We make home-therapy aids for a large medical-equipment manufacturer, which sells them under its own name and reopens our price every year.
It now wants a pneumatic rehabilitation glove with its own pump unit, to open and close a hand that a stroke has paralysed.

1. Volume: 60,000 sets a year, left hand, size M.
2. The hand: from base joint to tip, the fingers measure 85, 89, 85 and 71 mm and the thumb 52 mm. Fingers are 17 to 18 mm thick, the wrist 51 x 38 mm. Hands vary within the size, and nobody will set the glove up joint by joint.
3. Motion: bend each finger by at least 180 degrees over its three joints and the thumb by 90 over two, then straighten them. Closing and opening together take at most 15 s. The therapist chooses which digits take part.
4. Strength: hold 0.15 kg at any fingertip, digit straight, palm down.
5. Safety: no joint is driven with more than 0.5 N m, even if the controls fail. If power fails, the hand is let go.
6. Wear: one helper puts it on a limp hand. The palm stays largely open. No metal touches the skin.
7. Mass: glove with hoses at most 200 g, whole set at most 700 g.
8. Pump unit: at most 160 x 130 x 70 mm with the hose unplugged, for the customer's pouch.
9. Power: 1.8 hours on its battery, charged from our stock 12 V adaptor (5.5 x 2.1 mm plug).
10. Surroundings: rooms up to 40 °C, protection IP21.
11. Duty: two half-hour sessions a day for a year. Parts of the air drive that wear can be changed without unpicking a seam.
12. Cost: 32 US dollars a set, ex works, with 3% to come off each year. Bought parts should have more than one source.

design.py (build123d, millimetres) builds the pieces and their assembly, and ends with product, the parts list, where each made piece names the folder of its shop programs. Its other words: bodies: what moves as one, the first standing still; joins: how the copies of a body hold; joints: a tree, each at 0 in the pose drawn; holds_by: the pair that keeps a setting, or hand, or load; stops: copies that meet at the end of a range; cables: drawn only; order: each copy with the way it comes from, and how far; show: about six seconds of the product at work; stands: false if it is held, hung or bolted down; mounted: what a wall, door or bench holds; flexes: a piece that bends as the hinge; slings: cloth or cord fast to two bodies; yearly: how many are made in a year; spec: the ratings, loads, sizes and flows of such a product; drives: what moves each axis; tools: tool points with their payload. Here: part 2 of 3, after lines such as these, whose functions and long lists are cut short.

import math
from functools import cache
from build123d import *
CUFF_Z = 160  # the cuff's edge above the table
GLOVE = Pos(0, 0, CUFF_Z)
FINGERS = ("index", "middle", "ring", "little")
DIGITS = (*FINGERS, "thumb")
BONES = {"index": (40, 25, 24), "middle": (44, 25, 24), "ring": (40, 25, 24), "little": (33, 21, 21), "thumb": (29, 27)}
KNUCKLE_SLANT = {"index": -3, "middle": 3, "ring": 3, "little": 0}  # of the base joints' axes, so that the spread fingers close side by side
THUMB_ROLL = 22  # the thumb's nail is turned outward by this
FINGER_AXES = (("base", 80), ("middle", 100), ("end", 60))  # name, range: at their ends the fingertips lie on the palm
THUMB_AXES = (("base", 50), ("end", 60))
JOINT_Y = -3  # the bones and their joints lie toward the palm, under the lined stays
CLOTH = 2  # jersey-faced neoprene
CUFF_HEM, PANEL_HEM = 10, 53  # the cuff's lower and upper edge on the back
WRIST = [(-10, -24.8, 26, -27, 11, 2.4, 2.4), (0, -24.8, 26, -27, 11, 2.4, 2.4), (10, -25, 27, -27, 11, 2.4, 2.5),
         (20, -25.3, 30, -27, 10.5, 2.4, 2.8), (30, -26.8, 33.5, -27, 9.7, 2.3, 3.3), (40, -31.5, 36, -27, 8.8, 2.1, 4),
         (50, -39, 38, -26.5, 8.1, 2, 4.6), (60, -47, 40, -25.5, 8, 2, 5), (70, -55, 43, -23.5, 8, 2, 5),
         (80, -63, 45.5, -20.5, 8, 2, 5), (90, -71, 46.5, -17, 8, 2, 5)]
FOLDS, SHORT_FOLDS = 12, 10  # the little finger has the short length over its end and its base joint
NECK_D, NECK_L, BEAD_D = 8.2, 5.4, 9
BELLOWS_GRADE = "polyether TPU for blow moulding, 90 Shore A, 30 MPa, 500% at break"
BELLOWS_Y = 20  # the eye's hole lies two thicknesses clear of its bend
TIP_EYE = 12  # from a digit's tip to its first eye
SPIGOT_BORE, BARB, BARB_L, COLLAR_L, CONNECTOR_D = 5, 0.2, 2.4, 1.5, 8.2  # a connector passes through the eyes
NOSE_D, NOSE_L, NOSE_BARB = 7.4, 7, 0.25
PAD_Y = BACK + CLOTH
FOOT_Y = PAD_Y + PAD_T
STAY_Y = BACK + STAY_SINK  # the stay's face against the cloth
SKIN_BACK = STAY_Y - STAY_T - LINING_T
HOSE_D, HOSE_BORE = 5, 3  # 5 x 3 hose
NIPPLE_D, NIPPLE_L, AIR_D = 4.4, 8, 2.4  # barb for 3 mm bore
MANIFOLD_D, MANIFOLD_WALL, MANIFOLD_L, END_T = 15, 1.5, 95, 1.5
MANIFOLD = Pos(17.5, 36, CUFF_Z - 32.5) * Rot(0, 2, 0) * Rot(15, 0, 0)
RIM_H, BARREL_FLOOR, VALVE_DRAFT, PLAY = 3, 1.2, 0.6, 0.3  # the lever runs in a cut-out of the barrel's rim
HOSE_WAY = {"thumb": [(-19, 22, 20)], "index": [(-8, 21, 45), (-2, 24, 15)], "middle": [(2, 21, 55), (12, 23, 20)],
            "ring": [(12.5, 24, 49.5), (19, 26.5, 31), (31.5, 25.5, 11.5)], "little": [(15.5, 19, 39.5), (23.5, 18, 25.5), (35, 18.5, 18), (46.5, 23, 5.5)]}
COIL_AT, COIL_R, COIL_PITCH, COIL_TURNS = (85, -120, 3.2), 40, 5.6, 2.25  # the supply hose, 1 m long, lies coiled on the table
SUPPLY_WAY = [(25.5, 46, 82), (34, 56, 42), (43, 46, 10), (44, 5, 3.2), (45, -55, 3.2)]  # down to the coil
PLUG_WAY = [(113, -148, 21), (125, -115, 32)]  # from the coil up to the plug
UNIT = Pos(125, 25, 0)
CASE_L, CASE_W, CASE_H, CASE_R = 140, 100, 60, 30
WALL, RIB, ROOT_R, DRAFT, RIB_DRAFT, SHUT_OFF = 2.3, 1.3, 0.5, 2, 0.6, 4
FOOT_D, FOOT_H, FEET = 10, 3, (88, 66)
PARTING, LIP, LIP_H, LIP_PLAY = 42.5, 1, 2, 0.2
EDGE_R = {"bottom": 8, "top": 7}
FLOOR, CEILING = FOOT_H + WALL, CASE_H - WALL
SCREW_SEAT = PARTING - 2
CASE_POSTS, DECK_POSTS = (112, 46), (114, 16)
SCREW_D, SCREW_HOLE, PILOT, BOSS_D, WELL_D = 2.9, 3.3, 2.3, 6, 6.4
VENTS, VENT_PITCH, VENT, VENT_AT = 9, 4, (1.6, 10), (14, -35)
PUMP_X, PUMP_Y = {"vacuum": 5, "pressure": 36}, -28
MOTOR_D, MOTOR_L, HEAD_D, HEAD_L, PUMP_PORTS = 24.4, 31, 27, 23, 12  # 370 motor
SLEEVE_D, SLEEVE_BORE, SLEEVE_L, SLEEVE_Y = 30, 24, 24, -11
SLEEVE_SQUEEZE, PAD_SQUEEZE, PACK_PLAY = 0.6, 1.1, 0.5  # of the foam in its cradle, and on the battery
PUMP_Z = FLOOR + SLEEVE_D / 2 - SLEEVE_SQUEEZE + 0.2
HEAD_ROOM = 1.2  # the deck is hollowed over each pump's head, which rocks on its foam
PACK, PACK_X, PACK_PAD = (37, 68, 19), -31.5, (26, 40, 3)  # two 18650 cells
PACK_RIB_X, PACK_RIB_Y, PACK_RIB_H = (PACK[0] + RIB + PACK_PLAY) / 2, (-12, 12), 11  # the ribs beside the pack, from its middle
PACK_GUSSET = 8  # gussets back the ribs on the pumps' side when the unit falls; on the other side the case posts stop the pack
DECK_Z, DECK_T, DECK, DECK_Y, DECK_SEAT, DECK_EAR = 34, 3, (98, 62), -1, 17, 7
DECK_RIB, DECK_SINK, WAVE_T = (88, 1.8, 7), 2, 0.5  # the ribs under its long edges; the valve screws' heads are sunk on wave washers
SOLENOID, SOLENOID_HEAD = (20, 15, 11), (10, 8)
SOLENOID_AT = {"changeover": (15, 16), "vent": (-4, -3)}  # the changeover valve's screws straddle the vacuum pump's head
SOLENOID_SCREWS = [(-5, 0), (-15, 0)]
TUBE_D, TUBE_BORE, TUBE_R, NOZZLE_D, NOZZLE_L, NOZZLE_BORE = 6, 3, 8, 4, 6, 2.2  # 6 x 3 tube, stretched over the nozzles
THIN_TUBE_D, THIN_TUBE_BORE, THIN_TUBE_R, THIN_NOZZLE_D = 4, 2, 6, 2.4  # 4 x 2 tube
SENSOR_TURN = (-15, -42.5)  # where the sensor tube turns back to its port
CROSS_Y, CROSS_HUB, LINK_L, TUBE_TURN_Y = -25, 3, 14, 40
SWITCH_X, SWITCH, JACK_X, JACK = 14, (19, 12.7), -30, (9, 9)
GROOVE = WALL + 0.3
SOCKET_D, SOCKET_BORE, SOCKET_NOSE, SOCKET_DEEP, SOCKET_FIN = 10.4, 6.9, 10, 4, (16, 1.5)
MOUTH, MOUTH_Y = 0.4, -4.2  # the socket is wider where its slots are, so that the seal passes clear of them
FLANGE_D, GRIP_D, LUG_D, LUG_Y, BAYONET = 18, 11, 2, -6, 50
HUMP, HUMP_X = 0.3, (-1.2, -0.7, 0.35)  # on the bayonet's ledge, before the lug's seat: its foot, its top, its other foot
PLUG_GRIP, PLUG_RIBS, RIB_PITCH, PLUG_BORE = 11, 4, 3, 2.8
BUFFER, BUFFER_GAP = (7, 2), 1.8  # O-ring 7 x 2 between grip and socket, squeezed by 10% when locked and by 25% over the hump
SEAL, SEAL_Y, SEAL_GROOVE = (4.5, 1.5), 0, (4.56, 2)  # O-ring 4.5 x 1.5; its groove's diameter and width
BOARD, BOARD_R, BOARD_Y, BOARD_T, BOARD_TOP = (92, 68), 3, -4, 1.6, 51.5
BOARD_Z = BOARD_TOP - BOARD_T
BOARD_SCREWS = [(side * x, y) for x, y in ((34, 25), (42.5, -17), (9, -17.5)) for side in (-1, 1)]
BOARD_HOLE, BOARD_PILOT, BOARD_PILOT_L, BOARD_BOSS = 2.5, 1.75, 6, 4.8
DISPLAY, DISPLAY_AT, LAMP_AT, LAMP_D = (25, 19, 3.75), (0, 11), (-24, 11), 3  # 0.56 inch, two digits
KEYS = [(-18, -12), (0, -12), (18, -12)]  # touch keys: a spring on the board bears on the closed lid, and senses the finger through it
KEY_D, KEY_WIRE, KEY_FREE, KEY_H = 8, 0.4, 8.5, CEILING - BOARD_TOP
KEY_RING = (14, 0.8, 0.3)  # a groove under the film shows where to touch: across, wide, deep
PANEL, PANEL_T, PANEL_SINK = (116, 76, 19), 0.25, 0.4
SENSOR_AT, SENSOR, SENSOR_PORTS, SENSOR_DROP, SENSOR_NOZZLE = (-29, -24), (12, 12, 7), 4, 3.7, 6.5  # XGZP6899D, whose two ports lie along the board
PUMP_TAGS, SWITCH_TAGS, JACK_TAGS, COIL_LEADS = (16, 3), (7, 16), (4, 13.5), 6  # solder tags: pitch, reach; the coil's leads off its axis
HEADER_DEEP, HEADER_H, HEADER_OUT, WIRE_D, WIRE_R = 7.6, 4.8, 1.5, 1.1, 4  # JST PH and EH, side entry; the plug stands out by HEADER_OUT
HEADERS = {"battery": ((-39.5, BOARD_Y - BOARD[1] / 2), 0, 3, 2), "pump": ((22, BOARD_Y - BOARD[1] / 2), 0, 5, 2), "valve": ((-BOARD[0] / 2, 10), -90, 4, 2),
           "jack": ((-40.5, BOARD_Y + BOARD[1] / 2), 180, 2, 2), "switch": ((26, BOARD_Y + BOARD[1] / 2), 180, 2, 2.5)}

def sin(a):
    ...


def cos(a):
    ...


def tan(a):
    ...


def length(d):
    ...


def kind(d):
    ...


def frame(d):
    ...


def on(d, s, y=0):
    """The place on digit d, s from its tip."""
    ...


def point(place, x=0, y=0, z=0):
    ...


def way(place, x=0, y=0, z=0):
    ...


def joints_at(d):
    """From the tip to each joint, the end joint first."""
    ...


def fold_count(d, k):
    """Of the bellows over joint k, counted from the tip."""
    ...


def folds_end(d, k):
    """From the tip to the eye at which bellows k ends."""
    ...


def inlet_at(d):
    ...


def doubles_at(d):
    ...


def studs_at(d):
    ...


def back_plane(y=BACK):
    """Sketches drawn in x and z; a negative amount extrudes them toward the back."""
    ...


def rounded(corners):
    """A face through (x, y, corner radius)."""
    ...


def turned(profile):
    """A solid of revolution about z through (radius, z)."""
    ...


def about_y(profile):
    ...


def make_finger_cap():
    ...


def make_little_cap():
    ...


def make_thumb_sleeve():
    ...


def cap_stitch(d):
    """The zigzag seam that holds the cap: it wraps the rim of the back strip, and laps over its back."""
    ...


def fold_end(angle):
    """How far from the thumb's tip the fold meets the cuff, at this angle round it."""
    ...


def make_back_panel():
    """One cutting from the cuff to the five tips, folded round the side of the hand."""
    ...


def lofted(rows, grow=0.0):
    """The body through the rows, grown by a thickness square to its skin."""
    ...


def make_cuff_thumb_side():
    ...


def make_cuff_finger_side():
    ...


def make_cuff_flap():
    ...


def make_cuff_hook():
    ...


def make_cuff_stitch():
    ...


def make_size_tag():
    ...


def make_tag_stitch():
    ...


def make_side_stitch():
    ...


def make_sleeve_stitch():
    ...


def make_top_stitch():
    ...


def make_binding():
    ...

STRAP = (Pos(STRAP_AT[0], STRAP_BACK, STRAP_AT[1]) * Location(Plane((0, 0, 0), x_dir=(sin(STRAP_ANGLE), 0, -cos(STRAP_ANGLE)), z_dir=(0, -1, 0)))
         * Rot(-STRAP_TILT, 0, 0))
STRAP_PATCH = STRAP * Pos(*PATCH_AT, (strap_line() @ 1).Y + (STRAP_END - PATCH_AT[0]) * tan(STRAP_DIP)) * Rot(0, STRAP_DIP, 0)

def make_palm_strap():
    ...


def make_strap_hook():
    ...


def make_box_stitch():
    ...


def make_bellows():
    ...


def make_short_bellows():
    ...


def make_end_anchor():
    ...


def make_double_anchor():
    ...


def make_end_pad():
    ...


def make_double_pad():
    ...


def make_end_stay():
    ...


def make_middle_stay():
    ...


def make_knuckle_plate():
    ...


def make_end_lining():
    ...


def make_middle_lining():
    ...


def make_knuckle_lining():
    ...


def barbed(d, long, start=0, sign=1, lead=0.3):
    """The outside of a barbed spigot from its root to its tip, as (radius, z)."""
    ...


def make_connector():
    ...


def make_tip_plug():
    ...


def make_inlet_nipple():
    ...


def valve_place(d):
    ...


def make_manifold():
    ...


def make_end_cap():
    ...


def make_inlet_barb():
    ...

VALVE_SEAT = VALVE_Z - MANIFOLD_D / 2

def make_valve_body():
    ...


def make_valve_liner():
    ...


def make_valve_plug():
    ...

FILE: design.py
def hose(start, end, through, coil=None, onward=(), seat=NIPPLE_L):
    """Pushed over two barbs: start and end have their roots at the origin and z along the barb."""
    swell, straight = (NIPPLE_D - HOSE_BORE) / 2, seat + 2.5
    with BuildPart() as part:
        with BuildLine():
            first, last = (point(start, z=straight), way(start, z=1)), (point(end, z=straight), way(end, z=-1))
            legs = [(first, through, (coil @ 0, coil % 0)), ((coil @ 1, coil % 1), onward, last)] if coil else [(first, through, last)]
            paths = [Spline([a[0], *spots, b[0]], tangents=[a[1], b[1]], tangent_scalars=[1, 1]) for a, spots, b in legs]
        for path in [*paths, coil] if coil else paths:
            with BuildSketch(Plane(path @ 0, z_dir=path % 0)):
                Circle(HOSE_D / 2)
                Circle(HOSE_BORE / 2, mode=Mode.SUBTRACT)
            sweep(path=path, is_frenet=path is coil)
        r = HOSE_D / 2 + swell
        mouth = turned([(NIPPLE_D / 2, 0), (r, 0), (r - BARB, seat - 2 * BARB_L), (r + BARB, seat - BARB_L), (r, seat + 0.5), (HOSE_D / 2, straight), (HOSE_BORE / 2, straight),
                        (NIPPLE_D / 2, seat)])
        add([start * mouth, end * mouth])
    return part.part


def finger_hose(d):
    return hose(on(d, inlet_at(d) + NECK_L + COLLAR_L, BELLOWS_Y) * Rot(180, 0, 0), valve_place(d) * Pos(0, 0, VALVE_SEAT), [point(GLOVE, *p) for p in HOSE_WAY[d]])


# ================================================================ the wearer's hand, which the glove works on
ELBOW = (-46, 29, -38, 20, 2.2, 2.2)  # the forearm's section where it stands on the table
FOREARM = [(z, *[a + (b - a) * (1 - cos(100 * (WRIST[0][0] - z) / CUFF_Z)) ** 0.75 for a, b in zip(WRIST[0][1:], ELBOW)]) for z in range(-CUFF_Z, WRIST[0][0], 10)]
PALM = [(70, -51, 43, -23.5, 8, 2, 5), (80, -49.5, 45.5, -20.5, 8, 2, 5), (90, -42, 45, -17, 8, 2.5, 5), (100, -33.5, 40, -14.8, 7, 3, 4),
        (109, -30, 34, -13, 4.5, 2.5, 3), (119, -25, 21, -10.5, 1, 2.5, 2.5)]
ARM = (*FOREARM, *WRIST[:8], *PALM)
SKIN_WEBS = [(-20, 96, 0), (-22, 118, 0), (-7, 118.5, 0), (15, 120, 0), (33, 108.5, 0), (42, 100, 0), (30, 88, 0)]
JOINT_R = {"finger": (9.2, 8.8, 8.8), "little": (9, 8.6, 8.6), "thumb": (9.2, 8.6)}
TIP_R, TIP_CLEAR, SKIN_GAP = 8.3, 4, 0.05  # a size M finger stretches its cap and loop, which cock on it under the bellows' thrust and hold by friction


def phalanx(d, k, grow=0):
    """Bone k from the knuckle, its own joint at the origin. The first has a ball at each end, the others a socket and a ball."""
    radii, last = JOINT_R[kind(d)], k == len(BONES[d]) - 1
    r0, r1 = radii[k] + grow, (TIP_R if last else radii[k + 1]) + grow
    long = BONES[d][k] - (TIP_CLEAR + TIP_R) * last
    with BuildPart() as part:
        with BuildSketch(Plane.XZ):
            with BuildLine():
                if k:
                    foot = CenterArc((0, 0), r0 + SKIN_GAP, 90, -65) @ 1
                    Polyline(foot, (r0 - 0.15, foot.Y), (r1, long))
                    Line((0, r0 + SKIN_GAP), (0, long + r1))
                else:
                    CenterArc((0, 0), r0, -90, 90)
                    Line((r0, 0), (r1, long))
                    Line((0, -r0), (0, long + r1))
                CenterArc((0, long), r1, 0, 90)
            make_face()
        revolve(axis=Axis.Z)
    return part.part


def make_hand():
    with BuildPart() as part:
        add(lofted(ARM))
        with BuildSketch(back_plane(JOINT_Y)):
            add(rounded(SKIN_WEBS))
        extrude(amount=3, dir=(0, 1, 0))
        with Locations(Pos(0, SKIN_BACK, PANEL_HEM - 1)):
            Box(150, 20, 100, align=(Align.CENTER, Align.MIN, Align.MIN), mode=Mode.SUBTRACT)
        with Locations(frame("thumb") * Pos(0, SKIN_BACK, 0)):
            Box(40, 20, fold_end(THUMB_ROLL), align=(Align.CENTER, Align.MIN, Align.MAX), mode=Mode.SUBTRACT)
        for d in DIGITS:
            add(frame(d) * Pos(0, JOINT_Y, -length(d)) * Rot(0, 0, 90) * phalanx(d, 0, 0.15), mode=Mode.SUBTRACT)
    return part.part


# ================================================================ pump unit
UP = (Align.CENTER, Align.CENTER, Align.MIN)


def corners(span):
    return sorted({(x * span[0] / 2, y * span[1] / 2) for x in (-1, 1) for y in (-1, 1)})


def case_outline(inset):
    return RectangleRounded(CASE_L - 2 * inset, CASE_W - 2 * inset, CASE_R - inset, mode=Mode.PRIVATE)


@cache
def case_body(half, inset):
    """The bottom or the top half of the case as a solid, by inset inside its skin."""
    deep = FOOT_H + inset - PARTING if half == "bottom" else CASE_H - inset - PARTING
    with BuildPart() as part:
        for z, draft in ((PARTING, 0), (PARTING + deep, abs(deep) * tan(DRAFT))):
            with BuildSketch(Plane.XY.offset(z)):
                add(case_outline(inset + draft))
        loft()
        fillet(part.edges().group_by(Axis.Z)[0 if deep < 0 else -1], EDGE_R[half] - inset)
    return part.part


def port_notches(reach=2 * WALL):
    """The air socket's seat in the front wall, the switch's and the charging socket's in the back. Their sides lean, so that the mould's halves meet on them at an angle."""
    def notch(x, wide, high):
        half, rise = wide / 2 + 0.1, high / 2 + 0.1
        Polygon(*[(x + side * (half + rise * tan(SHUT_OFF) * (z == 0)), PARTING + z * rise) for side in (1, -1) for z in (-side, 0, side)], align=None)

    with BuildPart() as notches:
        with BuildSketch(back_plane(-CASE_W / 2)):
            with Locations((0, PARTING)):
                Circle(SOCKET_D / 2 + 0.1)
            notch(0, *SOCKET_FIN)
        extrude(amount=reach, both=True)
        with BuildSketch(back_plane(CASE_W / 2)):
            notch(SWITCH_X, *SWITCH)
            notch(JACK_X, *JACK)
        extrude(amount=reach, both=True)
    return notches.part


def post(d, z0, z1):
    """A drafted boss or core pin, d across at its free end z1."""
    return turned([(0, z0), (d / 2 + abs(z1 - z0) * tan(RIB_DRAFT), z0), (d / 2, z1), (0, z1)])


def pilot_hole(d, mouth, floor):
    return post(d - 2 * abs(floor - mouth) * tan(RIB_DRAFT), mouth, floor)


def rib(x, y, wide, long, z0, z1):
    """A drafted rib, wide x long at its root z0."""
    with BuildPart() as part:
        for z, draft in ((z0, 0), (z1, 2 * abs(z1 - z0) * tan(RIB_DRAFT))):
            with BuildSketch(Plane.XY.offset(z)):
                with Locations((x, y)):
                    Rectangle(wide - draft, long - draft)
        loft()
    return part.part


def gusset(x, y, reach, z0, z1):
    """A drafted buttress that slopes down toward +x from the middle of a rib."""
    with BuildPart() as part:
        for z, long, draft in ((z0, reach, 0), (z1, RIB, 2 * (z1 - z0) * tan(RIB_DRAFT))):
            with BuildSketch(Plane.XY.offset(z)):
                with Locations((x, y)):
                    Rectangle(long, RIB - draft, align=(Align.MIN, Align.CENTER))
        loft()
    return part.part


def screw_wells():
    return [Pos(*spot) * post(WELL_D, FOOT_H - 1, SCREW_SEAT) for spot in corners(CASE_POSTS)]


def roots(part, z):
    """The edges where bosses and ribs meet the floor at z."""
    floor = part.faces().filter_by(Plane.XY).filter_by(lambda face: abs(face.center().Z - z) < 0.01).sort_by(SortBy.AREA)[-1]
    return [edge for wire in floor.inner_wires() for edge in wire.edges()]


def make_bottom_shell():
    root = FLOOR - 0.5
    with BuildPart() as part:
        add(case_body("bottom", 0))
        with BuildSketch(Plane.XY.offset(PARTING)):
            add(case_outline(WALL - LIP))
            add(case_outline(WALL), mode=Mode.SUBTRACT)
            for x, side, wide in ((0, -1, SOCKET_FIN[0]), (SWITCH_X, 1, SWITCH[0]), (JACK_X, 1, JACK[0])):
                with Locations((x, side * CASE_W / 2)):
                    Rectangle(wide + 1.6, 4 * WALL, mode=Mode.SUBTRACT)
        extrude(amount=LIP_H)
        add(case_body("bottom", WALL), mode=Mode.SUBTRACT)
        add(port_notches(), mode=Mode.SUBTRACT)
        with Locations(corners(CASE_POSTS)):
            add(post(WELL_D + 3, root, PARTING))
        add(screw_wells(), mode=Mode.SUBTRACT)
        with Locations([(x, y, PARTING) for x, y in corners(CASE_POSTS)]):
            Cylinder(SCREW_HOLE / 2, 2 * WALL, mode=Mode.SUBTRACT)
        with Locations(corners(DECK_POSTS)):
            add(post(BOSS_D, root, DECK_SEAT))
            add(pilot_hole(PILOT, DECK_SEAT, FLOOR), mode=Mode.SUBTRACT)
        add([rib(x, SLEEVE_Y + side * SLEEVE_L / 4, SLEEVE_D - 4, RIB, root, FLOOR + 9) for x in PUMP_X.values() for side in (-1, 1)])
        add([rib(x, SLEEVE_Y + side * (SLEEVE_L + RIB + 0.2) / 2, 10, RIB, root, FLOOR + 1.6) for x in PUMP_X.values() for side in (-1, 1)])
        for side in (-1, 1):
            add(rib(PACK_X, side * (PACK[1] + RIB + PACK_PLAY) / 2, 14, RIB, root, FLOOR + 6))
            add([rib(PACK_X + side * PACK_RIB_X, y, RIB, 6, root, FLOOR + PACK_RIB_H) for y in PACK_RIB_Y])
        add([gusset(PACK_X + PACK_RIB_X, y, PACK_GUSSET, root, FLOOR + PACK_RIB_H) for y in PACK_RIB_Y])
        fillet(roots(part, FLOOR), ROOT_R)
        with Locations([Pos(x, SLEEVE_Y, PUMP_Z) * Rot(90, 0, 0) for x in PUMP_X.values()]):
            Cylinder(SLEEVE_D / 2 - SLEEVE_SQUEEZE, SLEEVE_L - 6, mode=Mode.SUBTRACT)
        with BuildSketch(Plane.XY.offset(FOOT_H)):
            with Locations(VENT_AT):
                with GridLocations(VENT_PITCH, 0, VENTS, 1):
                    SlotOverall(VENT[1], VENT[0], rotation=90)
        extrude(amount=WALL, mode=Mode.SUBTRACT)
    return part.part


def panel_openings():
    with BuildSketch() as openings:
        with Locations(DISPLAY_AT):
            RectangleRounded(DISPLAY[0] + 0.8, DISPLAY[1] + 0.8, 0.6)
        with Locations(LAMP_AT):
            Circle(LAMP_D / 2)
    return openings.sketch


def panel_recess():
    with BuildPart() as recess:
        with BuildSketch(Plane.XY.offset(CASE_H - PANEL_SINK)):
            RectangleRounded(PANEL[0] + 0.6, PANEL[1] + 0.6, PANEL[2] + 0.3)
        extrude(amount=2 * PANEL_SINK)
        with BuildSketch(Plane.XY.offset(CASE_H - PANEL_SINK)):
            with Locations(KEYS):
                Circle(KEY_RING[0] / 2)
                Circle(KEY_RING[0] / 2 - KEY_RING[1], mode=Mode.SUBTRACT)
        extrude(amount=-KEY_RING[2])
    return recess.part


def make_top_shell():
    root = CEILING + 0.5
    with BuildPart() as part:
        add(case_body("top", 0))
        add(case_body("top", WALL), mode=Mode.SUBTRACT)
        with BuildSketch(Plane.XY.offset(PARTING)):
            add(case_outline(WALL - LIP - LIP_PLAY))
        extrude(amount=LIP_H + 0.2, mode=Mode.SUBTRACT)
        add(port_notches(), mode=Mode.SUBTRACT)
        with Locations(corners(CASE_POSTS)):
            add(post(BOSS_D, root, PARTING))
            add(pilot_hole(PILOT, PARTING, CEILING), mode=Mode.SUBTRACT)
        fillet(roots(part, CEILING), ROOT_R)
        add(panel_recess(), mode=Mode.SUBTRACT)
        with BuildSketch(Plane.XY.offset(CEILING)):
            add(panel_openings())
        extrude(amount=WALL, mode=Mode.SUBTRACT)
    return part.part


def make_key_panel():
    """One uncut clear film, stuck down all round: it seals the lid's openings, and display and lamp shine through it."""
    with BuildPart() as part:
        with BuildSketch():
            RectangleRounded(*PANEL)
        extrude(amount=PANEL_T)
    return part.part


def deck_cups():
    return [Pos(*spot) * post(WELL_D, DECK_Z + DECK_T + 1, DECK_SEAT + DECK_T) for spot in corners(DECK_POSTS)]


def solenoid_screws():
    return [(x + dx, y + dy) for x, y in SOLENOID_AT.values() for dx, dy in SOLENOID_SCREWS]


def board_pilots():
    return [Pos(*spot) * pilot_hole(BOARD_PILOT, BOARD_Z, BOARD_Z - BOARD_PILOT_L) for spot in BOARD_SCREWS]


def board_post_cores():
    return [Pos(*spot) * post(BOARD_HOLE, DECK_Z, BOARD_Z - BOARD_PILOT_L - RIB) for spot in BOARD_SCREWS]


def make_deck():
    """Clamps the pumps and the battery, and carries the valves and the board; two screws at each end keep the foam from tipping it."""
    root = DECK_Z + 0.5
    with BuildPart() as part:
        with BuildSketch(Plane.XY.offset(DECK_Z)) as plate:
            with Locations((0, DECK_Y)):
                RectangleRounded(*DECK, 5)
            ears = RectangleRounded(*[span + 2 * DECK_EAR for span in DECK_POSTS], DECK_EAR)
            fillet(plate.vertices().filter_by(lambda v: abs(abs(v.X) - DECK[0] / 2) + abs(abs(v.Y) - ears.rectangle_height / 2) < 0.01), 4)
        extrude(amount=DECK_T)
        with Locations(corners(DECK_POSTS)):
            add(post(WELL_D + 3, root, DECK_SEAT))
        add([rib(PACK_X + x, 0, RIB, PACK_PAD[1] - 4, root, FLOOR + PACK[2] + PACK_PAD[2] - PAD_SQUEEZE) for x in (-8, 8)])
        add([rib(0, DECK_Y + side * (DECK[1] / 2 - DECK_RIB[1]), *DECK_RIB[:2], root, DECK_Z - DECK_RIB[2]) for side in (-1, 1)])
        fillet(roots(part, DECK_Z), ROOT_R)
        with Locations(BOARD_SCREWS):
            add(post(BOARD_BOSS, root, BOARD_Z))
        fillet(roots(part, DECK_Z + DECK_T), ROOT_R)
        add([*deck_cups(), *board_pilots(), *board_post_cores()], mode=Mode.SUBTRACT)
        with Locations([(x, y, DECK_SEAT) for x, y in corners(DECK_POSTS)]):
            Cylinder(SCREW_HOLE / 2, 2 * DECK_T, align=UP, mode=Mode.SUBTRACT)
        with Locations([Pos(x, PUMP_Y + MOTOR_L + HEAD_L / 2, PUMP_Z) * Rot(90, 0, 0) for x in PUMP_X.values()]):
            Cylinder(HEAD_D / 2 + HEAD_ROOM, HEAD_L + HEAD_ROOM, mode=Mode.SUBTRACT)
        with Locations([Pos(x, y, DECK_Z) * Rot(180, 0, 0) for x, y in solenoid_screws()]):
            CounterBoreHole(1.2, 2.7, DECK_SINK, DECK_T)  # for M2
    return part.part


def make_battery_pad():
    with BuildPart() as part:
        with BuildSketch():
            RectangleRounded(*PACK_PAD[:2], 2)
        extrude(amount=PACK_PAD[2])
    return part.part


def make_pump_sleeve():
    with BuildPart() as part:
        with BuildSketch():
            Circle(SLEEVE_D / 2)
            Circle(SLEEVE_BORE / 2, mode=Mode.SUBTRACT)
        extrude(amount=SLEEVE_L / 2, both=True)
    return part.part


def make_board():
    with BuildPart() as part:
        with BuildSketch():
            with Locations((0, BOARD_Y)):
                RectangleRounded(*BOARD, BOARD_R)
            with Locations(BOARD_SCREWS):
                Circle(BOARD_HOLE / 2, mode=Mode.SUBTRACT)
        extrude(amount=BOARD_T)
    return part.part


def bayonet_slot():
    """Through the socket's upper wall: in at one side, then across, over a hump and down into the seat."""
    reach = SOCKET_D / 2 * sin(BAYONET / 2) + LUG_D / 2 + 0.1
    near, far, (foot, top, entry) = LUG_Y - LUG_D / 2, LUG_Y + LUG_D / 2 + HUMP + 0.2, HUMP_X
    with BuildPart() as slot:
        with BuildSketch():
            Polygon((entry - 0.5, -SOCKET_NOSE - 1), (reach, -SOCKET_NOSE - 1), (reach, far), (-reach, far), (-reach, near), (foot, near), (top, near + HUMP), (entry, near),
                    (entry, 0.5 - SOCKET_NOSE), (entry - 0.5, -SOCKET_NOSE), align=None)
        extrude(amount=SOCKET_D, dir=(0, 0, 1))
    return slot.part


SOCKET_ROOT = SOCKET_DEEP + COLLAR_L
SOCKET_SEAT = [(SOCKET_BORE / 2 - y * tan(RIB_DRAFT) + lead, y) for y, lead in (
    (SOCKET_DEEP, 0), (MOUTH_Y + 1.5, 0), (MOUTH_Y, MOUTH), (0.3 - SOCKET_NOSE, MOUTH), (-SOCKET_NOSE, MOUTH + 0.3))]


def make_air_socket():
    """Its origin lies in the case's outer face."""
    r, rim = SOCKET_D / 2, FLANGE_D / 2
    with BuildPart() as part:
        add(about_y([*SOCKET_SEAT, (r, -SOCKET_NOSE), (r, -1.9), (rim, -1.4), (rim, -0.1), (r, 0), (r, GROOVE), (rim - 1, GROOVE + 0.1), (rim - 1, GROOVE + 1.4), (r, GROOVE + 1.5),
                     (r, SOCKET_ROOT - 0.2), *barbed(NOZZLE_D, NOZZLE_L, SOCKET_ROOT), (NOZZLE_BORE / 2, SOCKET_ROOT + NOZZLE_L), (NOZZLE_BORE / 2, SOCKET_DEEP)]))
        with Locations([(side * (SOCKET_FIN[0] + SOCKET_D - 1) / 4, GROOVE / 2) for side in (-1, 1)]):
            Box((SOCKET_FIN[0] - SOCKET_D + 1) / 2 - 0.2, GROOVE + 1, SOCKET_FIN[1])
        add([bayonet_slot(), Rot(0, 180, 0) * bayonet_slot()], mode=Mode.SUBTRACT)
    return part.part


PLUG_ROOT = -SOCKET_NOSE - BUFFER_GAP - PLUG_GRIP


def make_air_plug():
    """The buffer ring, and the air too, hold its lugs in their seats behind the humps."""
    r, tip, groove, half = (SOCKET_BORE - PLAY) / 2, SOCKET_DEEP - 0.5, SEAL_GROOVE[0] / 2, SEAL_GROOVE[1] / 2
    rim, shoulder = GRIP_D / 2, -SOCKET_NOSE - BUFFER_GAP
    ribs = [(x, PLUG_ROOT + k * RIB_PITCH + y) for k in range(PLUG_RIBS) for x, y in ((r, 0.1), (rim - 0.3, 0.3), (rim, 0.6), (rim, 1.4), (rim - 0.3, 1.7), (r, 1.9))]
    with BuildPart() as part:
        add(about_y([(AIR_D / 2, PLUG_ROOT - NIPPLE_L), *barbed(NIPPLE_D, NIPPLE_L, PLUG_ROOT, -1)[::-1], *ribs[:-3],
                     (rim, shoulder - 0.05), (r + MOUTH, shoulder), (r + MOUTH, MOUTH_Y - 0.4), (r, MOUTH_Y), (r, SEAL_Y - half), (groove, SEAL_Y - half),
                     (groove, SEAL_Y + half), (r, SEAL_Y + half), (r, tip - 0.5), (r - 0.5, tip), (PLUG_BORE / 2, tip), (NOZZLE_BORE / 2, PLUG_ROOT)]))
        with Locations([Pos(0, LUG_Y, 0) * Rot(0, turn, 0) * Pos(0, 0, r - 1) for turn in (0, 180)]):
            Cylinder(LUG_D / 2, SOCKET_D / 2 - r + 1, align=UP)
    return part.part


def o_ring(bore, cord):
    with BuildPart() as part:
        Torus((bore + cord) / 2, cord / 2)
    return part.part

def nozzle(d=NOZZLE_D, long=NOZZLE_L):
    bore = d / 2 - (NOZZLE_D - NOZZLE_BORE) / 2 * d / NOZZLE_D
    return turned([(0, -1), (d / 2 + 0.1, -1), (d / 2 + 0.1, long - 1), (d / 2 - 0.2, long), (bore, long), (bore, 0), (0, 0)])


def make_pump():
    """Along y from the motor's back."""
    front = MOTOR_L + HEAD_L
    with BuildPart() as part:
        add(about_y([(0, -1.5), (3.2, -1.5), (3.2, 0), (MOTOR_D / 2 - 0.5, 0), (MOTOR_D / 2, 0.5), (MOTOR_D / 2, MOTOR_L), (HEAD_D / 2, MOTOR_L), (HEAD_D / 2, front - 9),
                     (HEAD_D / 2 - 0.5, front - 8.5), (HEAD_D / 2, front - 8), (HEAD_D / 2, front - 1), (HEAD_D / 2 - 1, front), (0, front)]))
        with Locations([Pos(side * PUMP_PORTS / 2, front, 0) * Rot(-90, 0, 0) for side in (-1, 1)]):
            add(nozzle())
        with Locations([(side * PUMP_TAGS[0] / 2, 2 - PUMP_TAGS[1], 0) for side in (-1, 1)]):
            Box(0.5, 4, 2)
    return part.part


def make_solenoid():
    """Its origin lies where the coil's frame meets the valve head."""
    long, wide, high = SOLENOID
    with BuildPart() as part:
        Box(long, wide, high, align=(Align.MAX, Align.CENTER, Align.CENTER))
        with Locations([(-long / 2, side * wide / 2) for side in (-1, 1)]):
            Box(long - 3, 2, high - 3, mode=Mode.SUBTRACT)
        with Locations(Plane.YZ):
            Cylinder(SOLENOID_HEAD[0] / 2, SOLENOID_HEAD[1], align=UP)
        with Locations(Pos(SOLENOID_HEAD[1], 0, 0) * Rot(0, 90, 0), Pos(-long, 0, 0) * Rot(0, -90, 0), Pos(SOLENOID_HEAD[1] / 2, -SOLENOID_HEAD[0] / 2, 0) * Rot(90, 0, 0)):
            add(nozzle())
        with Locations([(x, y, -high / 2) for x, y in SOLENOID_SCREWS]):
            Cylinder(1, 4, align=UP, mode=Mode.SUBTRACT)
    return part.part


def make_cross():
    reach = CROSS_HUB + NOZZLE_L
    with BuildPart() as part:
        Box(2 * CROSS_HUB, 2 * CROSS_HUB, 2 * CROSS_HUB)
        for turn, d in ((0, NOZZLE_D), (90, NOZZLE_D), (180, THIN_NOZZLE_D), (270, NOZZLE_D)):
            with Locations(Rot(0, 0, turn) * Rot(0, 90, 0)):
                Cylinder(d / 2 + 0.1, reach, align=UP)
        with Locations(Rot(90, 0, 0)):
            Cylinder(NOZZLE_BORE / 2, 2 * reach, mode=Mode.SUBTRACT)
        with Locations(Rot(0, 90, 0)):
            Cylinder(THIN_NOZZLE_D / 4, 2 * reach, mode=Mode.SUBTRACT)
    return part.part


def make_relief_valve():
    with BuildPart() as part:
        add(turned([(0, 0), (4.5, 0), (4.5, -11), (3.5, -11), (3.5, -15), (0.8, -15), (0.8, -12), (0, -12)]))
        add(nozzle())
    return part.part


def tube(points, d=TUBE_D, bore=TUBE_BORE, bend=TUBE_R):
    with BuildPart() as part:
        with BuildLine() as path:
            FilletPolyline(*points, radius=bend) if len(points) > 2 else Line(*points)
        with BuildSketch(Plane(points[0], z_dir=Vector(points[1]) - Vector(points[0]))):
            Circle(d / 2)
            Circle(bore / 2, mode=Mode.SUBTRACT)
        sweep(path=path.wire())
    return part.part


def pump_tube(pump, side, end_x, corner_x):
    x, y = PUMP_X[pump] + side * PUMP_PORTS / 2, SOLENOID_AT["changeover"][1]
    return tube([(x, PUMP_Y + MOTOR_L + HEAD_L, PUMP_Z), (x, TUBE_TURN_Y, PUMP_Z), (corner_x, TUBE_TURN_Y, PARTING), (corner_x, y, PARTING), (end_x, y, PARTING)])


def make_pressure_tube():
    return pump_tube("pressure", 1, SOLENOID_AT["changeover"][0] + SOLENOID_HEAD[1], PUMP_X["pressure"] + PUMP_PORTS / 2)


def make_vacuum_tube():
    end = SOLENOID_AT["changeover"][0] - SOLENOID[0]
    return pump_tube("vacuum", -1, end, end - NOZZLE_L - TUBE_R)


def make_valve_tube():
    (x1, y1), (x2, y2), (head_d, head_l) = *SOLENOID_AT.values(), SOLENOID_HEAD
    return tube([(x1 + head_l / 2, y1 - head_d / 2, PARTING), (x1 + head_l / 2, y2, PARTING), (x2 + head_l, y2, PARTING)])


def make_link_tube():
    return tube([(0, 0, 0), (0, LINK_L, 0)])


def make_socket_tube():
    return tube([(0, SOCKET_ROOT - CASE_W / 2, PARTING), (0, CROSS_Y - CROSS_HUB, PARTING)])


def make_sensor_tube():
    x, y, z = SENSOR_AT[0] + SENSOR_PORTS / 2, SENSOR_AT[1] - SENSOR[1] / 2 - 2, BOARD_Z - SENSOR_DROP
    side, front = SENSOR_TURN
    return tube([(-CROSS_HUB, CROSS_Y, PARTING), (side, CROSS_Y, PARTING), (side, front, PARTING), (x, front, z), (x, y, z)], THIN_TUBE_D, THIN_TUBE_BORE, THIN_TUBE_R)


def make_sensor():
    with BuildPart() as part:
        Box(*SENSOR, align=(Align.CENTER, Align.CENTER, Align.MAX))
        with Locations([Pos(side * SENSOR_PORTS / 2, -SENSOR[1] / 2, -SENSOR_DROP) * Rot(90, 0, 0) for side in (-1, 1)]):
            add(nozzle(THIN_NOZZLE_D, SENSOR_NOZZLE))
    return part.part


def make_battery():
    with BuildPart() as part:
        with BuildSketch(Plane.XZ):
            with Locations((0, PACK[2] / 2)):
                SlotOverall(PACK[0], PACK[2])
        extrude(amount=PACK[1] / 2, both=True)
        fillet(part.faces().filter_by(Axis.Y).edges(), 1)
    return part.part


def make_switch():
    """Its origin lies in the case's outer face; y points out."""
    wide, high = SWITCH
    with BuildPart() as part:
        Box(wide, 11, high, align=(Align.CENTER, Align.MAX, Align.CENTER))
        Box(wide + 2, 2, high + 2.3, align=(Align.CENTER, Align.MIN, Align.CENTER))
        with Locations((0, -GROOVE)):
            Box(wide + 2, 2, high - 4, align=(Align.CENTER, Align.MAX, Align.CENTER))
        with BuildSketch():
            Polygon((-8, 2), (8, 2), (7.5, 5), (0, 3.2), (-8, 2.6), align=None)
        extrude(amount=5, both=True)
        with Locations([(side * SWITCH_TAGS[0] / 2, 2.5 - SWITCH_TAGS[1]) for side in (-1, 1)]):
            Box(0.8, 5, 4.8)
    return part.part


def make_jack():
    with BuildPart() as part:
        Box(JACK[0], 11, JACK[1], align=(Align.CENTER, Align.MAX, Align.CENTER))
        with Locations((0, 0.6), (0, -GROOVE - 0.6)):
            Box(JACK[0] + 3, 1.2, JACK[1] + 3)
        with Locations([(side * JACK_TAGS[0] / 2, 1.5 - JACK_TAGS[1]) for side in (-1, 1)]):
            Box(0.5, 3, 2.5)
        add(about_y([(1.05, -8), (2.85, -8), (2.85, 2), (0, 2), (0, 0), (1.05, 0)]), mode=Mode.SUBTRACT)  # DC plug 5.5 x 2.1
    return part.part


def make_display():
    with BuildPart() as part:
        Box(*DISPLAY, align=UP)
        with BuildSketch(Plane.XY.offset(DISPLAY[2])):
            with GridLocations(12.7, 0, 2, 1):
                with GridLocations(0, 6.4, 1, 3):
                    SlotOverall(5, 1.2)
                with GridLocations(6.6, 6.4, 2, 2):
                    SlotOverall(5, 1.2, rotation=90)
        extrude(amount=-0.3, mode=Mode.SUBTRACT)
    return part.part


def make_key():
    """A coil spring at its fitted length."""
    with BuildPart() as part:
        with BuildSketch():
            Circle(KEY_D / 2)
            Circle(KEY_D / 2 - KEY_WIRE, mode=Mode.SUBTRACT)
        extrude(amount=KEY_H)
    return part.part


def header(name):
    """A keyed socket with its plug; its origin lies on the board under its mouth, which faces -y."""
    poles, pitch = HEADERS[name][2:]
    with BuildPart() as part:
        Box((poles + 1) * pitch, HEADER_DEEP, HEADER_H, align=(Align.CENTER, Align.MIN, Align.MIN))
        with Locations((0, 0, HEADER_H / 2)):
            Box((poles + 0.8) * pitch, HEADER_OUT, HEADER_H - 1, align=(Align.CENTER, Align.MAX, Align.CENTER))
    return part.part


def header_place(name):
    return Pos(*HEADERS[name][0], BOARD_TOP) * Rot(0, 0, HEADERS[name][1])


def pan_screw(d, long, head_d, head_h, pointed=True):
    tip = [(0, -long), (0.1 * d, -long), (d / 2, 0.8 * d - long)] if pointed else [(0, -long), (d / 2 - 0.25, -long), (d / 2, 0.25 - long)]
    with BuildPart() as part:
        add(turned([*tip, (d / 2, 0), (head_d / 2, 0), (head_d / 2, 0.55 * head_h), (0.33 * head_d, head_h), (0, head_h)]))
        with Locations((0, 0, head_h)):
            for turn in (0, 90):
                Box(head_d / 2, head_d / 9, head_h, rotation=(0, 0, turn), mode=Mode.SUBTRACT)
    return part.part


def make_wave_washer():
    return turned([(1.1, 0), (2.5, 0), (2.5, WAVE_T), (1.1, WAVE_T)])


def make_foot():
    return turned([(0, 0), (FOOT_D / 2, 0), (FOOT_D / 2 - 0.8, -FOOT_H), (0, -FOOT_H)])


SOCKET = UNIT * Pos(0, -CASE_W / 2, PARTING)
INLET = MANIFOLD * Rot(180, 0, 0) * Pos(0, 0, MANIFOLD_D / 2)


def make_supply_hose():
    coil = Pos(COIL_AT) * Rot(0, 0, 180) * Helix(COIL_PITCH, COIL_TURNS * COIL_PITCH, COIL_R)
    return hose(INLET * Pos(0, 0, COLLAR_L), SOCKET * Pos(0, PLUG_ROOT, 0) * Rot(90, 0, 0), SUPPLY_WAY, coil, PLUG_WAY)


# ================================================================ assembly
def bone_place(d, k):
    return on(d, joints_at(d)[::-1][k], JOINT_Y)


def end_places(y):
    """Of the end anchors: at the five tips, then at the five inlets."""
    return [on(d, studs_at(d)[0], y) for d in DIGITS] + [on(d, studs_at(d)[-1], y) * Rot(0, 180, 0) for d in DIGITS]


def double_places(y):
    return [on(d, s, y) for d in DIGITS for s in doubles_at(d)]


def end_stay_places():
    """At the five tips, and at the thumb's inlet; each has its tail under its bellows."""
    return [*end_places(STAY_Y)[:len(DIGITS)], end_places(STAY_Y)[-1]]


def bellows_places(folds):
    return [on(d, folds_end(d, k), BELLOWS_Y) for d in DIGITS for k in range(len(BONES[d])) if fold_count(d, k) == folds]


def in_unit(x=0, y=0, z=0):
    return UNIT * Pos(x, y, z)


FLIP = Rot(180, 0, 0)

if __name__ == "__main__":
    end_pad, double_pad, end_anchor, double_anchor = make_end_pad(), make_double_pad(), make_end_anchor(), make_double_anchor()
    finger_cap, cap_seam, bellows, short_bellows = make_finger_cap(), cap_stitch("middle"), make_bellows(), make_short_bellows()
    end_stay, middle_stay, end_lining, middle_lining = make_end_stay(), make_middle_stay(), make_end_lining(), make_middle_lining()
    connector, tip_plug, nipple = make_connector(), make_tip_plug(), make_inlet_nipple()
    valve_body, valve_liner, plug, end_cap = make_valve_body(), make_valve_liner(), make_valve_plug(), make_end_cap()
    foot, pump, sleeve, solenoid, link_tube, key = make_foot(), make_pump(), make_pump_sleeve(), make_solenoid(), make_link_tube(), make_key()
    case_screw, wave_washer = pan_screw(SCREW_D, 13, 5.5, 2.4), make_wave_washer()
    board_screw, valve_screw = pan_screw(2.2, 6.5, 4.2, 1.8), pan_screw(2, 4, 4, 1.6, pointed=False)
    assembly = Compound(children=[
        GLOVE * make_cuff_thumb_side(),  # Cuff thumb side-1
        GLOVE * make_cuff_finger_side(),  # Cuff finger side-1
        GLOVE * make_cuff_flap(),  # Cuff flap-1
        GLOVE * make_cuff_hook(),  # Cuff hook patch-1
        GLOVE * make_cuff_stitch(),  # Cuff stitch-1
        GLOVE * make_binding(),  # Binding-1
        GLOVE * make_size_tag(),  # Size tag-1
        GLOVE * make_tag_stitch(),  # Tag stitch-1
        GLOVE * make_top_stitch(),  # Top stitch-1
        GLOVE * make_side_stitch(),  # Side stitch-1
        GLOVE * make_sleeve_stitch(),  # Sleeve stitch-1
        GLOVE * make_back_panel(),  # Back panel-1
        GLOVE * STRAP * make_palm_strap(),  # Palm strap-1
        GLOVE * STRAP_PATCH * make_strap_hook(),  # Strap hook patch-1
        GLOVE * STRAP_PATCH * Pos(0, 0, CLOTH) * make_box_stitch(),  # Box stitch-1
        *[on(d, 0) * finger_cap for d in FINGERS[:3]],  # Finger cap
        on("little", 0) * make_little_cap(),  # Little cap-1
        on("thumb", 0) * make_thumb_sleeve(),  # Thumb sleeve-1
        *[on(d, 0) * cap_seam for d in FINGERS[:3]],  # Finger stitch
        on("little", 0) * cap_stitch("little"),  # Little stitch-1
        on("thumb", 0) * cap_stitch("thumb"),  # Thumb stitch-1
        *[place * end_pad for place in end_places(PAD_Y)],  # End pad
        *[place * double_pad for place in double_places(PAD_Y)],  # Double pad
        *[place * end_anchor for place in end_places(FOOT_Y)],  # End anchor
        *[place * double_anchor for place in double_places(FOOT_Y)],  # Double anchor
        *[place * end_stay for place in end_stay_places()],  # End stay
        *[place * middle_stay for place in double_places(STAY_Y)],  # Middle stay
        GLOVE * Pos(0, STAY_Y, 0) * make_knuckle_plate(),  # Knuckle plate-1
        *[place * end_lining for place in end_stay_places()],  # End lining
        *[place * middle_lining for place in double_places(STAY_Y)],  # Middle lining
        GLOVE * Pos(0, STAY_Y, 0) * make_knuckle_lining(),  # Knuckle lining-1
        *[place * bellows for place in bellows_places(FOLDS)],  # Bellows
        *[place * short_bellows for place in bellows_places(SHORT_FOLDS)],  # Short bellows
        *[place * connector for place in double_places(BELLOWS_Y)],  # Connector
        *[on(d, TIP_EYE - NECK_L, BELLOWS_Y) * tip_plug for d in DIGITS],  # Tip plug
        *[on(d, inlet_at(d) + NECK_L, BELLOWS_Y) * nipple for d in DIGITS],  # Inlet nipple
        finger_hose("index"),  # Index hose-1
        finger_hose("middle"),  # Middle hose-1
        finger_hose("ring"),  # Ring hose-1
        finger_hose("little"),  # Little hose-1
        finger_hose("thumb"),  # Thumb hose-1
        MANIFOLD * make_manifold(),  # Manifold-1
        *[MANIFOLD * Rot(0, turn, 0) * Pos(0, 0, MANIFOLD_L / 2 - END_T) * end_cap for turn in (90, -90)],  # End cap
        INLET * make_inlet_barb(),  # Inlet barb-1
        *[valve_place(d) * valve_body for d in DIGITS],  # Valve body
        *[valve_place(d) * valve_liner for d in DIGITS],  # Valve liner
        *[valve_place(d) * plug for d in DIGITS],  # Valve plug
        make_supply_hose(),  # Supply hose-1
        SOCKET * Rot(0, -BAYONET / 2, 0) * make_air_plug(),  # Air plug-1
        SOCKET * Pos(0, SEAL_Y, 0) * Rot(90, 0, 0) * o_ring(*SEAL),  # Air plug seal-1
        SOCKET * Pos(0, -SOCKET_NOSE - BUFFER_GAP / 2, 0) * Rot(90, 0, 0) * o_ring(*BUFFER),  # Air plug buffer-1
        SOCKET * make_air_socket(),  # Air socket-1
        UNIT * make_bottom_shell(),  # Bottom shell-1
        UNIT * make_top_shell(),  # Top shell-1
        UNIT * make_deck(),  # Deck-1
        in_unit(z=CASE_H - PANEL_SINK) * make_key_panel(),  # Key panel-1
        *[in_unit(*spot, FOOT_H) * foot for spot in corners(FEET)],  # Foot
        *[in_unit(*spot, SCREW_SEAT) * FLIP * case_screw for spot in corners(CASE_POSTS)],  # Case screw
        *[in_unit(*spot, DECK_SEAT + DECK_T) * case_screw for spot in corners(DECK_POSTS)],  # Deck screw
        in_unit(PACK_X, 0, FLOOR) * make_battery(),  # Battery-1
        in_unit(PACK_X, 0, FLOOR + PACK[2]) * make_battery_pad(),  # Battery pad-1
        in_unit(PUMP_X["vacuum"], PUMP_Y, PUMP_Z) * pump,  # Vacuum pump-1
        in_unit(PUMP_X["pressure"], PUMP_Y, PUMP_Z) * pump,  # Pressure pump-1
        *[in_unit(x, SLEEVE_Y, PUMP_Z) * Rot(90, 0, 0) * sleeve for x in PUMP_X.values()],  # Pump sleeve
        *[in_unit(*spot, PARTING) * solenoid for spot in SOLENOID_AT.values()],  # Solenoid valve
        *[in_unit(*spot, DECK_Z + DECK_SINK) * FLIP * wave_washer for spot in solenoid_screws()],  # Wave washer
        *[in_unit(*spot, DECK_Z + DECK_SINK - WAVE_T) * FLIP * valve_screw for spot in solenoid_screws()],  # Valve screw
        in_unit(0, CROSS_Y, PARTING) * make_cross(),  # Cross fitting-1
        in_unit(CROSS_HUB + LINK_L, CROSS_Y, PARTING) * Rot(0, -90, 0) * make_relief_valve(),  # Relief valve-1
        *[in_unit(0, CROSS_Y, PARTING) * Rot(0, 0, turn) * Pos(0, CROSS_HUB, 0) * link_tube for turn in (0, -90)],  # Link tube
        UNIT * make_pressure_tube(),  # Pressure tube-1
        UNIT * make_vacuum_tube(),  # Vacuum tube-1
        UNIT * make_valve_tube(),  # Valve tube-1
        UNIT * make_socket_tube(),  # Socket tube-1
        UNIT * make_sensor_tube(),  # Sensor tube-1
        in_unit(SWITCH_X, CASE_W / 2, PARTING) * make_switch(),  # Power switch-1
        in_unit(JACK_X, CASE_W / 2, PARTING) * make_jack(),  # Charging socket-1
        in_unit(z=BOARD_Z) * make_board(),  # Control board-1
        *[in_unit(*spot, BOARD_TOP) * board_screw for spot in BOARD_SCREWS],  # Board screw
        in_unit(*SENSOR_AT, BOARD_Z) * make_sensor(),  # Pressure sensor-1
        in_unit(*DISPLAY_AT, BOARD_TOP) * make_display(),  # Display-1
        *[in_unit(*spot, BOARD_TOP) * key for spot in KEYS],  # Key
        UNIT * header_place("battery") * header("battery"),  # Battery connector-1
        UNIT * header_place("pump") * header("pump"),  # Pump connector-1
        UNIT * header_place("valve") * header("valve"),  # Valve connector-1
        UNIT * header_place("jack") * header("jack"),  # Lead connector-1
        UNIT * header_place("switch") * header("switch"),  # Switch connector-1
        GLOVE * make_hand(),  # Hand-1
        *[bone_place(d, 0) * phalanx("index", 0) for d in ("index", "ring")],  # First phalanx
        bone_place("middle", 0) * phalanx("middle", 0),  # Long first phalanx-1
        bone_place("little", 0) * phalanx("little", 0),  # Little first phalanx-1
        bone_place("thumb", 0) * phalanx("thumb", 0),  # Thumb first phalanx-1
        *[bone_place(d, 1) * phalanx("index", 1) for d in FINGERS[:3]],  # Second phalanx
        bone_place("little", 1) * phalanx("little", 1),  # Little second phalanx-1
        *[bone_place(d, 2) * phalanx("index", 2) for d in FINGERS[:3]],  # Fingertip
        bone_place("little", 2) * phalanx("little", 2),  # Little fingertip-1
        bone_place("thumb", 1) * phalanx("thumb", 1),  # Thumb tip-1
    ])


# ================================================================ product
BLUE, SKIN, WHITE, CREAM = "#00a6d6 fabric", "#e6bda2 plastic", "#f1ebe6 plastic", "#e6dcc6 plastic"
TITLE = {d: d.capitalize() for d in DIGITS}
LINKS = [(d, k) for d in DIGITS for k in range(len(BONES[d]))]
STATIONS = [(d, k) for d in DIGITS for k in range(len(BONES[d]) + 1)]
PHALANGES = {"index": ("Fingertip-1", "Second phalanx-1", "First phalanx-1"), "middle": ("Fingertip-2", "Second phalanx-2", "Long first phalanx-1"),
             "ring": ("Fingertip-3", "Second phalanx-3", "First phalanx-2"), "little": ("Little fingertip-1", "Little second phalanx-1", "Little first phalanx-1"),
             "thumb": ("Thumb tip-1", "Thumb first phalanx-1")}


def axes(d):
    """The digit's axes from the tip inward."""
    return (THUMB_AXES if d == "thumb" else FINGER_AXES)[::-1]


def hinge_way(d, k):
    """Of joint k, counted from the tip."""
    return way(Rot(0, KNUCKLE_SLANT[d], 0) if d in FINGERS and k == len(BONES[d]) - 1 else frame(d), x=1)


def body(d, k):
    """The link that carries anchor k, counted from the tip."""
    return f"{d} {axes(d)[k][0]} link" if k < len(BONES[d]) else "base"


def station(d, k, piece):
    """The copy of the anchor, pad or connector k of a digit."""
    if k in (0, len(BONES[d])):
        n = DIGITS.index(d) + 1
        return f"{'Inlet nipple' if k else 'Tip plug'}-{n}" if piece == "connector" else f"End {piece}-{n + len(DIGITS) * bool(k)}"
    n = [(e, j) for e, j in LINKS if j].index((d, k)) + 1
    return f"Connector-{n}" if piece == "connector" else f"Double {piece}-{n}"


def bellows_copy(d, k):
    alike = [link for link in LINKS if fold_count(*link) == fold_count(d, k)]
    return f"{'Bellows' if fold_count(d, k) == FOLDS else 'Short bellows'}-{alike.index((d, k)) + 1}"


def inside(d, k, piece):
    """The copy of the stay or lining under anchor k of a digit."""
    if 0 < k < len(BONES[d]):
        return f"Middle {piece}-{[(e, j) for e, j in LINKS if j].index((d, k)) + 1}"
    if k and d != "thumb":
        return "Knuckle plate-1" if piece == "stay" else "Knuckle lining-1"
    return f"End {piece}-{DIGITS.index(d) + 1 + bool(k)}"


def digit_copy(d, piece):
    """The three long fingers share their caps."""
    return f"Finger {piece}-{DIGITS.index(d) + 1}" if kind(d) == "finger" else f"{TITLE[d]} {piece}-1"


def cap_copy(d):
    return digit_copy(d, "sleeve" if d == "thumb" else "cap")


def link_copies(d, k):
    ends = [bellows_copy(d, k - 1)] if k else [cap_copy(d), digit_copy(d, "stitch")]
    return [*(station(d, k, piece) for piece in ("anchor", "pad", "connector")), inside(d, k, "stay"), inside(d, k, "lining"), *ends, PHALANGES[d][k]]


def copies(piece, count):
    return [f"{piece}-{n + 1}" for n in range(count)]


def piece_of(copy):
    return copy.rpartition("-")[0]


def made(names, material, finish, **more):
    return {name: {"folder": name.lower().replace(" ", "_"), "material": material, "finish": finish, **more} for name in names}


def bought(name, material, finish, **more):
    return {"bought": name, "material": material, "finish": finish, **more}


def put(what, start, travel=30):
    return {"put": [what] if isinstance(what, str) else what, "from": list(start), "travel": travel}


def threaded(copy):
    """Thread and binding are stitched in place, and a bellows is worked into its eyes."""
    return {"put": [copy], "in_place": "threaded"}


def group(name, first, *steps):
    return {"group": name, "steps": [{"put": [first]}, *steps]}


ABOVE, BELOW, FRONT, BEHIND, LEFT, RIGHT = (0, 0, 1), (0, 0, -1), (0, -1, 0), (0, 1, 0), (-1, 0, 0), (1, 0, 0)


def anchor_steps(d, k):
    """The stay from inside; then pad and anchor go over its stud, which is staked."""
    back = way(frame(d), y=1)
    inner = [put(inside(d, k, piece), -back, 10) for piece in ("stay", "lining") if not inside(d, k, piece).startswith("Knuckle")]
    return [*inner, put(station(d, k, "pad"), back, 10), put(station(d, k, "anchor"), back, 20)]


def actuator_steps(d):
    """From the inlet on: a bellows is bowed and its necks are threaded through two eyes, and the next stem is pushed in."""
    tip, last = way(frame(d), z=1), len(BONES[d])
    steps = [step for k in reversed(range(last)) for step in (threaded(bellows_copy(d, k)), put(station(d, k, "connector"), tip, 20))]
    return [*steps, put(station(d, last, "connector"), -tip, NOSE_L + 1)]


def stopcock_steps(n):
    return [group(f"stopcock {n}", f"Valve body-{n}", put(f"Valve liner-{n}", way(MANIFOLD, y=1), 15), put(f"Valve plug-{n}", way(MANIFOLD, y=1), 20)),
            put(f"@stopcock {n}", way(MANIFOLD, z=1), 10)]


GLOVE_STEPS = [
    put("Knuckle plate-1", FRONT, 10), put("Knuckle lining-1", FRONT, 10), *[step for d, k in STATIONS for step in anchor_steps(d, k)],
    *[step for d in DIGITS for step in (put(cap_copy(d), way(frame(d), y=-1)), threaded(digit_copy(d, "stitch")))],
    put("Cuff finger side-1", RIGHT, 70), put("Cuff thumb side-1", LEFT, 60), threaded("Side stitch-1"), threaded("Sleeve stitch-1"),
    *[step for d in DIGITS for step in actuator_steps(d)],
    *[put(f"{TITLE[d]} hose-1", way(frame(d), z=-1), 12) for d in DIGITS],
    group("manifold", "Manifold-1", put("End cap-1", way(MANIFOLD, x=1), 10), put("End cap-2", way(MANIFOLD, x=-1), 10), put("Inlet barb-1", way(MANIFOLD, z=-1), 10),
          *[step for n in range(len(DIGITS)) for step in stopcock_steps(n + 1)]),
    put("@manifold", way(MANIFOLD, z=-1), 20),
    group("flap", "Cuff flap-1", put("Cuff hook patch-1", BEHIND), threaded("Cuff stitch-1"), put("Size tag-1", FRONT, 10), threaded("Tag stitch-1")), put("@flap", FRONT, 40),
    threaded("Binding-1"), threaded("Top stitch-1"),
    group("strap", "Palm strap-1", put("Strap hook patch-1", way(STRAP, z=-1), 10), threaded("Box stitch-1")), put("@strap", FRONT, 60),
    group("wearer", "Hand-1", *[put(PHALANGES[d][k], way(frame(d), z=1), 30) for d in DIGITS for k in reversed(range(len(BONES[d])))]),
    put("@wearer", BELOW, 200)]

CONNECTORS = [f"{name} connector-1" for name in ("Battery", "Pump", "Valve", "Lead", "Switch")]
UNIT_STEPS = [
    {"put": ["Bottom shell-1"]}, put(copies("Foot", 4), BELOW, 10),
    *[step for n, name in enumerate(PUMP_X) for step in (group(f"{name} pump", f"{name.capitalize()} pump-1", put(f"Pump sleeve-{n + 1}", FRONT, 40)), put(f"@{name} pump", ABOVE, 50))],
    put("Battery-1", ABOVE, 50), put("Battery pad-1", ABOVE),
    group("valve deck", "Deck-1", put("Solenoid valve-1", ABOVE), put("Valve tube-1", FRONT), put("Solenoid valve-2", LEFT, 20), put(copies("Wave washer", 4), BELOW),
          put(copies("Valve screw", 4), BELOW), put("Link tube-1", FRONT), put("Cross fitting-1", FRONT), put("Link tube-2", RIGHT, 20), put("Relief valve-1", RIGHT, 15),
          put("Sensor tube-1", LEFT, 9), put("Socket tube-1", FRONT), put("Air socket-1", FRONT)),
    put("@valve deck", ABOVE, 40), put(copies("Deck screw", 4), ABOVE, 40), put("Pressure tube-1", (1, 1, 0), 9), put("Vacuum tube-1", (-1, 1, 0), 9),
    put(["Power switch-1", "Charging socket-1"], ABOVE),
    group("board", "Control board-1", put(["Display-1", *copies("Key", 3), *CONNECTORS], ABOVE, 10), put("Pressure sensor-1", BELOW, 10)),
    {"put": ["@board"], "path": [[0, SENSOR_NOZZLE, 0], [0, 0, 30]]},  # the sensor's port slides into the free end of its tube, at the board's front edge
    put(copies("Board screw", len(BOARD_SCREWS)), ABOVE),
    group("lid", "Top shell-1", put("Key panel-1", ABOVE, 10)), put("@lid", ABOVE), put(copies("Case screw", 4), BELOW, 60),
    group("air plug", "Air plug-1", put("Air plug buffer-1", BEHIND, 20), put("Air plug seal-1", BEHIND, 10)),
    {**put("@air plug", FRONT, 20), "turn": {"at": point(SOCKET), "axis": BEHIND, "angle": BAYONET}},
    put("Supply hose-1", FRONT, 12)]


def lead(finish, *route):
    """A wire inside the pump unit through (place, heading)."""
    return {"d": WIRE_D, "finish": finish, "through": [["base", point(UNIT, *place), list(heading)] for place, heading in route]}


def plugged(name, pole):
    """The end of a lead: up beside the board's edge, and round into its pole of the plug."""
    poles, pitch = HEADERS[name][2:]
    place, x, z = header_place(name), (pole - (poles - 1) / 2) * pitch, HEADER_H / 2
    return [(tuple(point(place, x, -HEADER_OUT - WIRE_R, z - WIRE_R)), ABOVE), (tuple(point(place, x, -HEADER_OUT, z)), tuple(way(place, y=1)))]


def rising(name, pole, z):
    """Where a lead that climbs to its plug is at height z."""
    return *plugged(name, pole)[0][0][:2], z


def battery_lead(pole):
    x, y, z = rising("battery", pole, FLOOR + PACK[2] / 2)
    return [((x, -PACK[1] / 2, z), FRONT), ((x, y + WIRE_R, z), FRONT), ((x, y, z + WIRE_R), ABOVE), *plugged("battery", pole)]


def pump_lead(name, pole):
    """The two pumps share one plug, whose middle pole is empty."""
    x, y, way_in = PUMP_X[name] + (pole - 0.5) * PUMP_TAGS[0], PUMP_Y - PUMP_TAGS[1], pole + 3 * (name == "pressure")
    end = rising("pump", way_in, PARTING + 3)
    return [((x, y, PUMP_Z), FRONT), ((x, end[1] + WIRE_R, PUMP_Z), FRONT), ((x, end[1], PUMP_Z + WIRE_R), ABOVE), (end, ABOVE), *plugged("pump", way_in)]


def coil_lead(name, pole):
    """Over the deck, one wire above the other, to the plug that the two valves share."""
    (x, y), way_in = SOLENOID_AT[name], pole + 2 * (name == "vent")
    end = rising("valve", way_in, DECK_Z + DECK_T + 0.8 + 1.2 * (1 - pole))
    return [((x - SOLENOID[0], y - COIL_LEADS, end[2]), LEFT), ((end[0] + WIRE_R, *end[1:]), LEFT), ((*end[:2], end[2] + WIRE_R), ABOVE), *plugged("valve", way_in)]


def back_lead(name, pole, x, y, tag):
    """Down from a tag of the switch or the charging socket, and up again in a loop; the two loops lie one within the other."""
    end = rising(name, pole, PARTING - tag / 2 - 2)
    half = (end[0] - x) / 2
    return [((x, y, PARTING - tag / 2), BELOW), ((x, y, end[2]), BELOW), ((x + half, (y + end[1]) / 2, end[2] - abs(half)), RIGHT if half > 0 else LEFT), (end, ABOVE), *plugged(name, pole)]


def leads():
    """All are plugged from outside the board's edges, in plain sight, before the lid goes on; the lid carries none."""
    colours = ("red plastic", "black plastic", "yellow plastic")
    wires = [lead(colours[pole], *battery_lead(pole)) for pole in range(3)]
    for pole in range(2):
        wires += [lead(colours[pole], *pump_lead(name, pole)) for name in PUMP_X] + [lead(colours[pole], *coil_lead(name, pole)) for name in SOLENOID_AT]
        wires.append(lead(colours[pole], *back_lead("jack", pole, JACK_X + (pole - 0.5) * JACK_TAGS[0], CASE_W / 2 - JACK_TAGS[1] + 1, 2.5)))
        wires.append(lead(colours[0], *back_lead("switch", pole, SWITCH_X + (pole - 0.5) * SWITCH_TAGS[0], CASE_W / 2 - SWITCH_TAGS[1] + 1, 4.8)))
    return wires


def curl(digits, share):
    return {f"{d} {name}": round(reach * share) for d in digits for name, reach in axes(d)}


def valves(angle, digits=DIGITS):
    return {f"{d} valve": angle for d in digits}


FIST = 0.85  # of each range: a loose fist, with the fingertips short of the strap
product = {
    "name": "Pneumatic hand rehabilitation glove",
    "yearly": 60000,
    "pieces": {
        # All blue pieces are one jersey-faced neoprene, and the cuff is a loop-faced foam laminate
        **made(["Cuff thumb side", "Cuff finger side", "Cuff flap"], "fabric", "#1d1b1c fabric"),
        **made(["Finger cap", "Little cap", "Thumb sleeve"], "fabric", BLUE),
        **made(["Back panel", "Palm strap"], "fabric", BLUE),
        **made(["End pad", "Double pad"], "rubber NR", "black rubber"),
        **made(["End anchor", "Double anchor"], "stainless steel 304", "stainless steel"),
        **made(["End stay", "Middle stay", "Knuckle plate"], "PA6-GF30", "black plastic", set=True),
        **made(["End lining", "Middle lining", "Knuckle lining"], "foam", "#1d1b1c fabric"),
        **made(["Bellows", "Short bellows"], "LDPE", "black rubber", grade=BELLOWS_GRADE, flexible=True),
        **made(["Connector", "Tip plug", "Inlet nipple"], "acetal (POM)", "black plastic"),
        **made(["Manifold", "End cap", "Bottom shell", "Top shell", "Deck"], "ABS", WHITE),
        **made(["Valve body", "Inlet barb"], "ABS", "#ebe3d5 plastic"),
        **made(["Valve plug"], "acetal (POM)", CREAM, set=True),
        **made(["Air plug", "Air socket"], "acetal (POM)", CREAM),
